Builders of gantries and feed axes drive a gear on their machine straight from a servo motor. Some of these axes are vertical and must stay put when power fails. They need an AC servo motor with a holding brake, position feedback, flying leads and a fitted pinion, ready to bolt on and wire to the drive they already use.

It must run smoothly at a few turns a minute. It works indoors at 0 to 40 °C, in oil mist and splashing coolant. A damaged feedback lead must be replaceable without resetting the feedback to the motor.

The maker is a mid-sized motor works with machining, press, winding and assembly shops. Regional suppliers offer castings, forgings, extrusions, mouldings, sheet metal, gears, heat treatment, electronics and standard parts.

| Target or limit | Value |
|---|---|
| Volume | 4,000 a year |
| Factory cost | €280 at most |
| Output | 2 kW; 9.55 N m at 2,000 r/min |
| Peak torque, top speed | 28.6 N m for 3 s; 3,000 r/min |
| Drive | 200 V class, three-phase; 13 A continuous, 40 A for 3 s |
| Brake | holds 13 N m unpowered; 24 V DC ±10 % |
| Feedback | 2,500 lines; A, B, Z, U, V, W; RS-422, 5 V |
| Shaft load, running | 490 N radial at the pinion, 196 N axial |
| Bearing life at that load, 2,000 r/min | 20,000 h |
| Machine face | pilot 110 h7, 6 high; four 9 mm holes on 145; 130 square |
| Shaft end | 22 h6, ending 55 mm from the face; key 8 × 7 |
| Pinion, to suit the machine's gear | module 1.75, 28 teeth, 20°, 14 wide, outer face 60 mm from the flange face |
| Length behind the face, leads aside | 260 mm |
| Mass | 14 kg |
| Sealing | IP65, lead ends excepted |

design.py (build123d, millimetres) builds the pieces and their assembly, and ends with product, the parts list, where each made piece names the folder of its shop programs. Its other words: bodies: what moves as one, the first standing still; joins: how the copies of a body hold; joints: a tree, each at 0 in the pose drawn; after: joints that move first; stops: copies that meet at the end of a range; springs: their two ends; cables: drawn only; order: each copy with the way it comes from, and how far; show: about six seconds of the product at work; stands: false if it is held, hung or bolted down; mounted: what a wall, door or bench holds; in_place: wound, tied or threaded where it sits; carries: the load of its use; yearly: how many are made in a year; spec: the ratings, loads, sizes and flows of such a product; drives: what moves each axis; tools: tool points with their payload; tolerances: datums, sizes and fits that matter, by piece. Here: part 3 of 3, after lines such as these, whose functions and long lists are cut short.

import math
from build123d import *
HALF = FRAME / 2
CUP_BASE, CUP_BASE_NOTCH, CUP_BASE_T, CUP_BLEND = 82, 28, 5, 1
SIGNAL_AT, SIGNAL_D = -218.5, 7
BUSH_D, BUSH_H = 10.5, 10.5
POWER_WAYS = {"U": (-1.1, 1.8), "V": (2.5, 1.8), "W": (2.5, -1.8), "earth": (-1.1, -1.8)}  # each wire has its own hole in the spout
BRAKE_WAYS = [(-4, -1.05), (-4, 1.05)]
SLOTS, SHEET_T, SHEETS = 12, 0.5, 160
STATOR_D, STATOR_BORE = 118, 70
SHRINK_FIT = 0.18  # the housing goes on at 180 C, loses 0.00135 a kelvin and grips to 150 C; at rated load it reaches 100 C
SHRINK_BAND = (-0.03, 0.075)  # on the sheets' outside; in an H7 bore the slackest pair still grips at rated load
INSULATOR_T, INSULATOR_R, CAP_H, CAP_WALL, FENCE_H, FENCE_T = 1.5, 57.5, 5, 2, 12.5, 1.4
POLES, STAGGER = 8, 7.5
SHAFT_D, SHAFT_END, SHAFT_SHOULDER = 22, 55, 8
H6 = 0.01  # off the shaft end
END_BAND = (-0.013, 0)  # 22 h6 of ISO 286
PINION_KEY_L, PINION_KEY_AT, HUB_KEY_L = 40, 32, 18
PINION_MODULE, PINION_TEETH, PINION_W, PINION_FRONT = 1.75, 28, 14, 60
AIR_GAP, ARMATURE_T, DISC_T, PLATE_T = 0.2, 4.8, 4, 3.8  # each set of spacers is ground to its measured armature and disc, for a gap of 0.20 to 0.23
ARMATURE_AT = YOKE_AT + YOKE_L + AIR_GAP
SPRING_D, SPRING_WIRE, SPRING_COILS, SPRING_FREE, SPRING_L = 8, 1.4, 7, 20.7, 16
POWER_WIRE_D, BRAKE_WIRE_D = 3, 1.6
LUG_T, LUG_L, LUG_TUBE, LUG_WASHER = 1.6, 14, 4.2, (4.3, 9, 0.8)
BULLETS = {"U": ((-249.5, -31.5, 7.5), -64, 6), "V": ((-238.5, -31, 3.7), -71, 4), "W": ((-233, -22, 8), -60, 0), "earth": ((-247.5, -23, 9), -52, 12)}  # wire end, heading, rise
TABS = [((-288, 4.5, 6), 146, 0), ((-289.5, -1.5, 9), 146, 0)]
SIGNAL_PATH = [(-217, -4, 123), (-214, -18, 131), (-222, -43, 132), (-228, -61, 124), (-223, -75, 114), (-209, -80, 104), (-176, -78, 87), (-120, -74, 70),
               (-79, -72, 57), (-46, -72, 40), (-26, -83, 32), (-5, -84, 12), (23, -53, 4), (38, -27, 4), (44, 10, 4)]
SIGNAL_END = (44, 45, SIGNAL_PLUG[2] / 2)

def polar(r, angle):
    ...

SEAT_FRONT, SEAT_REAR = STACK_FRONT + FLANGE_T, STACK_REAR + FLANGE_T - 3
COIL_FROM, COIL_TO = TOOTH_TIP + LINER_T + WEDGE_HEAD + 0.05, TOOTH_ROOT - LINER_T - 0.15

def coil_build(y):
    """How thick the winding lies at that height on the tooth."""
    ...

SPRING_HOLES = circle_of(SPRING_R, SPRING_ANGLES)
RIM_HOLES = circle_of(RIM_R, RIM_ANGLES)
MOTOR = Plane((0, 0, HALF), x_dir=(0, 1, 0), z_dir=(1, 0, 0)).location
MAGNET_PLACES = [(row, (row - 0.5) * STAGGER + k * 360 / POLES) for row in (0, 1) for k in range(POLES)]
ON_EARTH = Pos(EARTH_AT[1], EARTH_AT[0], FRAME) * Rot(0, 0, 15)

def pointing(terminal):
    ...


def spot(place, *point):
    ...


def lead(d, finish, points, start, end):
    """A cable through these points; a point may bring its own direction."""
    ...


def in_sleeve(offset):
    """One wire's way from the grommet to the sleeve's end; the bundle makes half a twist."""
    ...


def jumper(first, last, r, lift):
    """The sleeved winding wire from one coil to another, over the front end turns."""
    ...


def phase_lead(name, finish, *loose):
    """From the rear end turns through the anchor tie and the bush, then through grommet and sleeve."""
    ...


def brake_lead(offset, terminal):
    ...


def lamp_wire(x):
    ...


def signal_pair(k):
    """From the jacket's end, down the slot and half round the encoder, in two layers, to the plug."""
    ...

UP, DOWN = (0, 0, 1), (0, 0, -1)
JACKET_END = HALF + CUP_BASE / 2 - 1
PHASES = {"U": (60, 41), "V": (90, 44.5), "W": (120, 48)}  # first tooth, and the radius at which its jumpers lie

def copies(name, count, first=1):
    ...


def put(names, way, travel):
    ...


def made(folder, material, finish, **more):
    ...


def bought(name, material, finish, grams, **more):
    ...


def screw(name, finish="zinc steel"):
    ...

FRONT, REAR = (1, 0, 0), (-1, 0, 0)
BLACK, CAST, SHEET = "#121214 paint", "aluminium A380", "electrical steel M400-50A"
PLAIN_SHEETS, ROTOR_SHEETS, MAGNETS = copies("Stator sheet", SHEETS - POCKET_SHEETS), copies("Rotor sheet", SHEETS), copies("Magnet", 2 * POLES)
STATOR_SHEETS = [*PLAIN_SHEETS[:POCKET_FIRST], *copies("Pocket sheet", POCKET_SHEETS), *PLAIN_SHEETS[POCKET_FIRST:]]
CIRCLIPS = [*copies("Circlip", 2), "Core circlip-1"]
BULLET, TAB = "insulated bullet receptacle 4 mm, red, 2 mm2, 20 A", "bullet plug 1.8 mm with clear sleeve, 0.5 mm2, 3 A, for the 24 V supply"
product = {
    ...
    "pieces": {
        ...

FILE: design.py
        "Rotor sheet": made("rotor_sheet", SHEET, "steel"),
        "Balance plate": made("balance_plate", "brass C360", "brass"),
        "Pinion": made("pinion", "steel C45", "#77746c steel"),
        "End washer": made("end_washer", "free-cutting steel 11SMnPb30", "blackened steel"),
        "Brake yoke": made("brake_yoke", "mild steel S235", "zinc steel"),
        "Brake bobbin": made("brake_bobbin", "PBT-GF30 V0", "black plastic"),
        "Brake spring": made("brake_spring", "spring steel", "spring steel"),
        "Brake spacer": made("brake_spacer", "free-cutting steel 11SMnPb30", "zinc steel"),
        "Armature": made("armature", "mild steel S235", "steel"),
        "Brake plate": made("brake_plate", "mild steel S235", "steel"),
        "Friction disc": made("friction_disc", "bakelite", "#4a3a2c plastic"),  # a phenolic holding-brake compound, static friction 0.40 at least on steel
        "Brake hub": made("brake_hub", "steel C45", "blackened steel"),
        "Encoder leaf": made("encoder_leaf", "stainless spring steel 301", "stainless steel"),
        "Encoder body": made("encoder_body", "aluminium 6061-T6", "aluminium"),
        "Encoder quill": made("encoder_quill", "free-cutting steel 11SMnPb30", "blackened steel"),  # it grows with heat as its preloaded bearings do
        "Encoder spacer": made("encoder_spacer", "aluminium 6061-T6", "aluminium"),
        "Encoder board": made("encoder_board", "FR4", "green"),
        "Encoder cover": made("encoder_cover", "PBT-GF30", "black plastic"),
        "Stator coil": bought("enamelled copper winding wire 0.95 mm, class F, 54 turns wound on the tooth, 5.7 A", "copper", "copper", 78),
        "Brake coil": bought("enamelled copper winding wire 0.425 mm, 800 turns wound on the bobbin, 24 V 22 W", "copper", "copper", 275),
        "Magnet": bought("sintered NdFeB arc magnet N38UH, 40 x 23 x 4", "NdFeB", "nickel", 22.5),
        "Magnet wrap": bought("resin-bonded glass banding tape 0.3 mm", "glass fibre tape", "#cdbf8a plastic", 9),
        "Front bearing outer": {"bought": "BEARING 6205"},
        "Front bearing inner": {"bought": "BEARING 6205"},
        "Rear bearing outer": {"bought": "BEARING 6204"},
        "Rear bearing inner": {"bought": "BEARING 6204"},
        "Encoder bearing outer": {"bought": "BEARING 6802"},
        "Encoder bearing inner": {"bought": "BEARING 6802"},
        "Shaft seal": bought("rotary shaft seal 25 x 40 x 7, type A, nbr", "rubber", "black rubber", 12),
        "Front O-ring": {"bought": "ORING 113x1.5"},
        "Rear O-ring": {"bought": "ORING 118x1.5"},
        "Cup O-ring": {"bought": "ORING 78x1.5"},
        "Brake screw seal": {"bought": "ORING 5x1"},
        "Wave washer": bought("wave spring washer for bearing 6204, 46.6 x 39.2 x 0.6, 90 N", "spring steel", "bright steel", 2.3, flexible=True),
        "Circlip": bought("shaft circlip DIN 471 25 x 1.2, groove 23.9 x 1.3", "spring steel", "blackened spring steel", 1.8),
        "Core circlip": bought("shaft circlip DIN 471 32 x 1.5, groove 30.3 x 1.6", "spring steel", "blackened spring steel", 3.5),
        "Pinion key": bought("parallel key DIN6885 A 8 x 7 x 40, steel C45", "steel C45", "bright steel", 16.8),
        "Hub key": bought("parallel key DIN6885 A 8 x 7 x 18, steel C45", "steel C45", "bright steel", 7.2),
        "Code disc": bought("chrome on glass code disc 36 x 15 x 1, 2500 lines, index and 8-pole commutation tracks", "glass", "clear", 2.1),
        "Mask": bought("chrome on glass reticle 6 x 4, interleaved A and B windows", "glass", "clear", 0.03),
        "Receiver": bought("encoder phased photodiode array IC, A B Z U V W, with lamp control, 5 V 15 mA, to 125 C", "epoxy", "black plastic", 0.2),
        "Lamp": bought("point-source infrared LED 850 nm in TO-46 can with collimating lens, 4 mm beam within 1.5 degrees, 50 mA, to 125 C", "steel", "nickel", 0.3),
        "Gap shim": bought("bearing shim ring 15 x 17.5 x 0.3, from a set in steps of 0.02", "stainless steel", "stainless steel", 0.15),
        "Board dowel": {"bought": "ISO2338 2x8"},
        "Taper pin": {"bought": "ISO2338 2x6"},
        "Board plug": bought("JST GHR-14V-S plug, 14 way, latched, to 105 C", "PBT", "white plastic", 0.5),  # it latches in the board's socket; only what stands out is drawn
        "Signal plug": bought("15 way latched plug, 4.2 mm pitch, for the drive's encoder cable", "nylon", "natural white nylon", 8),
        "Lead bush": bought("push-in cable grommet for an 8 mm hole, bore 4, nbr", "rubber", "black rubber", 0.3),
        "Phase bush": bought("push-in cable grommet for a 10 mm hole, bore 6.5, silicone", "silicone", "black rubber", 0.5),
        "Anchor tie": bought("cable tie 2.5 x 100, heat-stabilised nylon 46, to 150 C, 80 N", "pa46", "natural white nylon", 0.3, flexible=True),
        "Earth lug": bought("bare ring terminal 2.5 mm2, M4", "copper, tinned", "tin", 1.2),
        "Power sleeve": bought("PVC insulating sleeve 13 x 0.5, 290 long", "soft PVC", "#1b1b1d plastic", 8, flexible=True),
        "Power tie": bought("cable tie 2.5 x 100, nylon, 80 N", "pa66", "natural white nylon", 0.3, flexible=True),
        "Signal tie": bought("cable tie 2.5 x 100, nylon, 80 N", "pa66", "natural white nylon", 0.3, flexible=True),
        "Bullet sleeve": bought(BULLET, "pvc", "#d0242c plastic", 0.4),
        "Bullet socket": bought(BULLET, "brass, tinned", "tin", 1),
        "Brake terminal sleeve": bought(TAB, "pvc", "clear", 0.15),
        "Brake terminal pin": bought(TAB, "brass, tinned", "tin", 0.4),
        # Screws without a lock washer are set with thread locker, which on the stator screw is also the seal; it has no join
        "Stator screw": screw("ISO4026 M4x8", "blackened steel"),
        "Flange screw": screw("ISO4762 M5x16", "blackened steel"),
        "Bracket screw": screw("ISO4762 M5x16", "blackened steel"),
        "Bracket washer": screw("ISO7089 M5", "blackened steel"),
        "Retainer screw": screw("ISO7380 M4x10"),  # set with thread lock, as its grip is short
        "Pinion screw": screw("ISO4762 M6x16", "blackened steel"),
        "Plate screw": screw("ISO4762 M4x20"),
        "Brake screw": screw("ISO10642 M4x20", "blackened steel"),
        "Quill screw": screw("ISO4762 M4x20"),
        "Leaf screw": screw("ISO7045 M3x6"),
        "Wing screw": screw("ISO7045 M3x5"),
        "Cover screw": screw("ISO7045 M2.5x16"),
        "Cup screw": screw("ISO7045 M3x10", "blackened steel"),
        "Clamp screw": screw("ISO7045 M3x5", "blackened steel"),
        "Earth screw": screw("ISO7045 M4x8"),  # its thread and the seat of its lug are masked against the paint
        "Earth washer": screw("ISO7089 M4"),
        "Block screw": screw("ISO7045 M3x22", "blackened steel"),
        "Block washer": bought("flat sealing ring DIN 7603 3.5 x 6 x 1, soft iron, for M3", "mild steel", "blackened steel", 0.15),
        "Lock washer": bought("spring lock washer M4, DIN 7980, square section, 4.1 x 7 x 1.2", "spring steel", "zinc steel", 0.2),
        "Pinion lock washer": bought("spring lock washer M6, DIN 7980, square section, 6.1 x 9.9 x 1.6", "spring steel", "blackened steel", 0.6),
    },
    "bodies": {
        "frame": ["Housing-1"],
        "rotor": ["Shaft-1", *ROTOR_SHEETS, *MAGNETS, "Magnet wrap-1", *copies("Balance plate", 2), *CIRCLIPS, "Front bearing inner-1", "Rear bearing inner-1",
                  "Pinion-1", "Pinion key-1", "End washer-1", "Pinion lock washer-1", "Pinion screw-1", "Brake hub-1", "Hub key-1",
                  "Friction disc-1",  # it also floats along its spline, within the air gap
                  "Taper pin-1", "Encoder quill-1", "Gap shim-1", "Lock washer-1", "Quill screw-1", "Code disc-1", *copies("Encoder bearing inner", 2)],
        "armature": ["Armature-1"],
    },
    "joins": [
        *[[a, b, "glue"] for stack in (STATOR_SHEETS, ROTOR_SHEETS) for a, b in zip(stack, stack[1:])],  # the sheets' baking varnish
        *[[sheet, "Housing-1", "press"] for sheet in STATOR_SHEETS],  # shrunk in
        *[[sheet, "Shaft-1", "press"] for sheet in ROTOR_SHEETS],  # wet with retaining compound for 175 C, which fills the tab's play and any that the punched bore leaves
        ["Lead bush-1", "Housing-1", "press"], ["Phase bush-1", "Housing-1", "press"],
        ["End insulator-1", STATOR_SHEETS[-1], "glue"], ["End insulator-2", STATOR_SHEETS[0], "glue"],  # impregnating resin
        *[[f"Stator coil-{k}", "End insulator-1", "tie"] for k in range(1, SLOTS + 1)],
        *[[f"Slot liner-{k}", f"{other}-{k}", "glue"] for k in range(1, SLOTS + 1) for other in ("Stator coil", "Slot wedge")],
        *[[name, ROTOR_SHEETS[SHEETS // 4 + k // POLES * SHEETS // 2], "glue"] for k, name in enumerate(MAGNETS)],  # each to every sheet under it
        *[["Magnet wrap-1", name, "glue"] for name in MAGNETS],
        ["Balance plate-1", ROTOR_SHEETS[0], "glue"], ["Balance plate-2", ROTOR_SHEETS[-1], "glue"],
        *[[name, "Shaft-1", "press"] for name in ("Taper pin-1", "Balance plate-1", "Balance plate-2", "Front bearing inner-1", "Rear bearing inner-1")],
        *[[name, "Shaft-1", "snap"] for name in CIRCLIPS],
        ["Shaft seal-1", "Front flange-1", "press"],
        ["Brake coil-1", "Brake bobbin-1", "tie"], ["Brake bobbin-1", "Brake yoke-1", "glue"],  # potted
        *[[name, "Encoder quill-1", "glue"] for name in copies("Encoder bearing inner", 2)],
        *[[name, "Encoder body-1", "glue"] for name in copies("Encoder bearing outer", 2)],  # tough urethane acrylate for 120 C, which stretches as the body warms
        ["Encoder spacer-1", "Encoder body-1", "glue"],  # the same; with the lip it shuts the front ring in, which keeps the mask off the disc
        *[[name, "Encoder body-1", "press"] for name in copies("Board dowel", 2)],
        ["Code disc-1", "Encoder quill-1", "glue"],  # on its face only: UV-curing neutral silicone, modulus 3 MPa at most, with beads that keep a line of 0.05
        ["Lamp-1", "Encoder body-1", "glue"], ["Mask-1", "Receiver-1", "glue"], ["Receiver-1", "Encoder board-1", "solder"],
        ["Nameplate-1", "Housing-1", "glue"],
        ["Power grommet-1", "Terminal block-1", "snap"],
        ["Power sleeve-1", "Power grommet-1", "clamp"],  # by its tie
        ["Power tie-1", "Power sleeve-1", "tie"], ["Signal tie-1", "Signal bush-1", "tie"],
    ],
    "joints": [
        {"name": "brake", "type": "slide", "on": "frame", "moves": "armature", "at": spot(MOTOR, 0, 0, ARMATURE_AT), "axis": list(REAR), "range": [0, AIR_GAP]},
        {"name": "shaft", "type": "hinge", "on": "frame", "moves": "rotor", "at": [0, 0, HALF], "axis": list(FRONT), "after": {"brake": AIR_GAP}},
    ],
    "stops": [{"joint": "brake", "at": 0, "between": ["Armature-1", "Friction disc-1"]}, {"joint": "brake", "at": AIR_GAP, "between": ["Armature-1", "Brake yoke-1"]}],
    "drives": [{"joint": "shaft", "by": ["Stator coil-1", "Magnet-1"], "rated": 9.55, "peak": 28.6, "speed": 3000 * 6, "brake": True}],
    "tools": [{"on": "Pinion-1", "at": [PINION_FRONT - PINION_W / 2, 0, HALF], "payload_kg": 50}],  # the rating is 490 N across the shaft, not a mass
    "springs": [{"copy": f"Brake spring-{k}", "from": ["frame", spot(MOTOR, *p, ARMATURE_AT - SPRING_L)], "to": ["armature", spot(MOTOR, *p, ARMATURE_AT)]} for k, p in enumerate(SPRING_HOLES, 1)],
    # Supply, all from the drive's cabinet, which also holds the fuses, the overload trip, the stop contactor and the brake relay with its suppressor:
    #   motor: inverter U, V, W, 200 V class, 11.4 A rated and 35 A peak, by the red, white and black 2 mm2 wires to the first coil of each phase;
    #     sleeved jumpers feed the second coil from the first, put the third behind the second and the fourth behind the first, and join their ends in the star point
    #   earth: green-yellow 2 mm2 wire to its own screw in the housing
    #   brake: 24 V DC, 0.92 A, by the two tan wires; the stop button opens contactor and relay, and the springs close the brake
    #   encoder: 5 V, 0.3 A, and six RS-422 pairs (A, B, Z, U, V, W) by the screened cable to the board's socket; the board feeds the lamp.
    #     The screen ends on the 15th way of the plug; each pair is drawn as one strand
    "cables": [
        phase_lead("U", "#d8345a plastic", ((-258, -23, 8), (0.7, -0.55, -0.45))),
        phase_lead("V", "white plastic", ((-249, -21.5, 2.5), (1, -0.25, -0.15))),
        phase_lead("W", "black plastic"),
        lead(POWER_WIRE_D, "#4fa552 plastic", [spot(ON_EARTH, LUG_L, 0, LUG_TUBE / 2), *in_sleeve(POWER_WAYS["earth"]), ((-255.5, -15, 9), (0.85, -0.35, -0.35)), BULLETS["earth"][0]],
             (*polar(1, 15), 0.1), pointing(BULLETS["earth"])),
        *map(brake_lead, BRAKE_WAYS, TABS),
        *[jumper(first + 90 * k, first + 90 * k + 90, r, FENCE_H - CAP_H - coil_build(r) + 1) for first, r in PHASES.values() for k in range(4)],
        *[jumper(first + 270, first + 300, COIL_FROM + 1, 2.5) for first, r in (PHASES["U"], PHASES["V"])],
        lead(SIGNAL_D, "#2e3032 rubber", [(SIGNAL_AT, 0, JACKET_END), ((SIGNAL_AT, 0, HALF + CUP_BASE / 2 + BUSH_H - 4), UP), *SIGNAL_PATH, SIGNAL_END], UP, (0, 1, 0)),
        *[signal_pair(k) for k in range(-3, 4)],
        lamp_wire(1.2), lamp_wire(-1.2),
    ],
    "order": [
        put("Housing-1", UP, 10),
        {"group": "stator", "steps": [
            *[put(sheet, FRONT, 2) for sheet in STATOR_SHEETS],
            put("End insulator-1", FRONT, 10), put("End insulator-2", REAR, 10), put(copies("Slot liner", SLOTS), FRONT, 100),
            {"put": copies("Stator coil", SLOTS), "in_place": "wound"},
            put(copies("Slot wedge", SLOTS), FRONT, 105)]},  # then jumpers and phase wires are laced to the end turns, and all is varnished
        put("@stator", REAR, 160),
        put("Stator screw-1", (0, -1, 0), 15),
        {"put": ["Phase bush-1"], "path": [[0, 0, -5], [-55, 0, 0]]},
        {"put": ["Anchor tie-1"], "in_place": "tied"},  # round the phase wires, hard under the bush: a pull on the lead ends at the housing
        {"group": "brake", "steps": [
            put("Brake yoke-1", UP, 10),
            {"group": "coil", "steps": [put("Brake bobbin-1", UP, 10), {"put": ["Brake coil-1"], "in_place": "wound"}]}, put("@coil", FRONT, 25),
            put(copies("Brake spring", 6), FRONT, 20), put("Armature-1", FRONT, 10), put(copies("Brake spacer", 3), FRONT, 15), put("Friction disc-1", FRONT, 15),
            put("Brake plate-1", FRONT, 10), put(copies("Plate screw", 3), FRONT, 30),  # with the disc on a plug in the yoke's bore; the springs keep it centred from here on
            {"group": "bracket", "steps": [put("Rear bracket-1", UP, 10), put(copies("Brake screw seal", 3), FRONT, 15), put("Rear O-ring-1", FRONT, 20)]},
            put("@bracket", REAR, 20), put(copies("Brake screw", 3), REAR, 30), put("Wave washer-1", FRONT, 50)]},
        put("@brake", REAR, 75),
        put(copies("Bracket washer", 4), REAR, 10), put(copies("Bracket screw", 4), REAR, 25),
        {"group": "rotor", "steps": [
            put("Shaft-1", UP, 10), put("Taper pin-1", UP, 10), put("Balance plate-1", FRONT, 180),
            {"group": "rotor core", "steps": [put(sheet, FRONT, 2) for sheet in ROTOR_SHEETS]}, put("@rotor core", FRONT, 175),
            *[put(name, (0, *polar(1, a)), 10) for name, (row, a) in zip(MAGNETS, MAGNET_PLACES)],  # between the ribs, not yet magnetised
            put("Balance plate-2", FRONT, 95), put("Core circlip-1", FRONT, 90),
            {"put": ["Magnet wrap-1"], "in_place": "wound"},
            put("Hub key-1", UP, 30), put("Brake hub-1", REAR, 80), put("Circlip-2", REAR, 60),  # then it is balanced to G2.5 by drilling the two plates, and magnetised
            put(["Rear bearing outer-1", "Rear bearing inner-1"], REAR, 45)]},

        {"group": "front end", "steps": [
            put("Front flange-1", UP, 10), put(["Front bearing outer-1", "Front bearing inner-1"], REAR, 20), put("Bearing retainer-1", REAR, 10),
            put(copies("Retainer screw", 4), REAR, 15), put("Front O-ring-1", REAR, 20)]},
        {"group": "rotor and flange", "steps": [put("@rotor", UP, 10), put("@front end", FRONT, 85), put("Circlip-1", FRONT, 65), put("Shaft seal-1", FRONT, 60)]},
        # The rotor goes in between centres, the rear one through the bracket's hole. The rear bearing is 8 mm in its seat when the hub's cone
        # meets the disc, and the shaft is turned until the teeth drop in
        put("@rotor and flange", FRONT, 200),
        put(copies("Flange screw", 4), FRONT, 30),
        put("Lead bush-1", UP, 10), put("Earth lug-1", UP, 10), put("Earth washer-1", UP, 10), put("Lock washer-2", UP, 10), put("Earth screw-1", UP, 15), put("Block gasket-1", UP, 10),
        {"group": "block", "steps": [put("Terminal block-1", UP, 10), put("Power grommet-1", UP, 10)]}, put("@block", UP, 15),
        put(copies("Block washer", 4), UP, 25), put(copies("Block screw", 4), UP, 30),
        {"put": ["Power sleeve-1"], "in_place": "threaded"}, {"put": ["Power tie-1"], "in_place": "tied"},
        {"group": "encoder", "steps": [
            put("Encoder body-1", UP, 10), put("Lamp-1", FRONT, 25), put(copies("Board dowel", 2), REAR, 10),
            put(["Encoder bearing outer-1", "Encoder bearing inner-1"], REAR, 35), put("Encoder spacer-1", REAR, 30), put(["Encoder bearing outer-2", "Encoder bearing inner-2"], REAR, 20),
            {"group": "disc", "steps": [put("Encoder quill-1", UP, 10), put("Code disc-1", REAR, 10), put("Gap shim-1", FRONT, 30)]},  # the disc is centred by its track, its index over the quill's slot
            put("@disc", REAR, 35),  # home on the shim; 15 N on the front inner ring, until the glue has set, leave both bearings preloaded
            {"group": "board", "steps": [put("Encoder board-1", UP, 10), put("Receiver-1", FRONT, 10), put("Mask-1", FRONT, 10)]}, put("@board", REAR, 10),
            put("Encoder cover-1", REAR, 10), put(copies("Cover screw", len(RIM_HOLES)), REAR, 25), put("Encoder leaf-1", FRONT, 10), put(copies("Leaf screw", 3), FRONT, 15)]},
        put("@encoder", REAR, 25),
        put("Lock washer-1", REAR, 20), put("Quill screw-1", REAR, 40),  # pin and brake hold the quill
        put("Board plug-1", DOWN, 15),  # the finished lead, with bush and clamp on it, comes through the slot of the loose cup
        # Phasing: with the brake released, direct current from U to V holds the rotor, and the encoder is turned in its slots until its U signal changes
        put(copies("Wing screw", 2), REAR, 55),
        put("Cup O-ring-1", REAR, 55), put("Encoder cup-1", REAR, 55), put(copies("Cup screw", 4), REAR, 65),
        put("Signal bush-1", UP, 30), put("Cable clamp-1", UP, 35), put(copies("Clamp screw", 2), UP, 35), {"put": ["Signal tie-1"], "in_place": "tied"},
        put("Signal plug-1", (0, 1, 0), 30),
        *[put([f"Bullet sleeve-{k}", f"Bullet socket-{k}"], pointing(bullet), 30) for k, bullet in enumerate(BULLETS.values(), 1)],
        *[put([f"Brake terminal sleeve-{k}", f"Brake terminal pin-{k}"], pointing(tab), 25) for k, tab in enumerate(TABS, 1)],
        put("Pinion key-1", UP, 15), put("Pinion-1", FRONT, 55), put("End washer-1", FRONT, 10), put("Pinion lock washer-1", FRONT, 10), put("Pinion screw-1", FRONT, 25),
        put("Nameplate-1", UP, 10),
    ],
    "show": [
        {"move": {"brake": AIR_GAP}, "seconds": 0.4},
        {"move": {"shaft": 720}, "seconds": 2.2},
        {"move": {"shaft": 630}, "seconds": 0.6},
        {"move": {"shaft": 540}, "seconds": 0.6},
        {"move": {"shaft": 0}, "seconds": 1.8},
        {"move": {"brake": 0}, "seconds": 0.4},
    ],
    "tolerances": {
        "Housing": {"features": [{"at": [STATOR_D / 2, 0, (SEAT_FRONT + SEAT_REAR) / 2], "size": "H7"}]},
        **{sheet: {"features": [{"at": [(STATOR_D + SHRINK_FIT) / 2, 0, SHEET_T / 2], "size": list(SHRINK_BAND)}]} for sheet in ("Stator sheet", "Pocket sheet")},
        "Shaft": {"features": [{"at": [(SHAFT_D - H6) / 2, 0, PINION_KEY_AT], "size": [round(limit + H6, 3) for limit in END_BAND]}]},
    },
    "stands": False, "mounted": ["Front flange-1"],  # at work it is bolted to a machine by its flange
    "carries": [{"on": ["Pinion-1"], "newtons": 490}],
    "spec": {
        "grams": 12000,
        "volts": 200, "watts": 2000, "ip": 65,  # apart from the ends of the leads
        "mates": [["Front flange-1", "PCD 145"]],
        "loads": [{"joint": "shaft", "newton_metres": 28.6}, {"on": "Pinion-1", "newtons": 196, "way": list(REAR)}],
    },
}
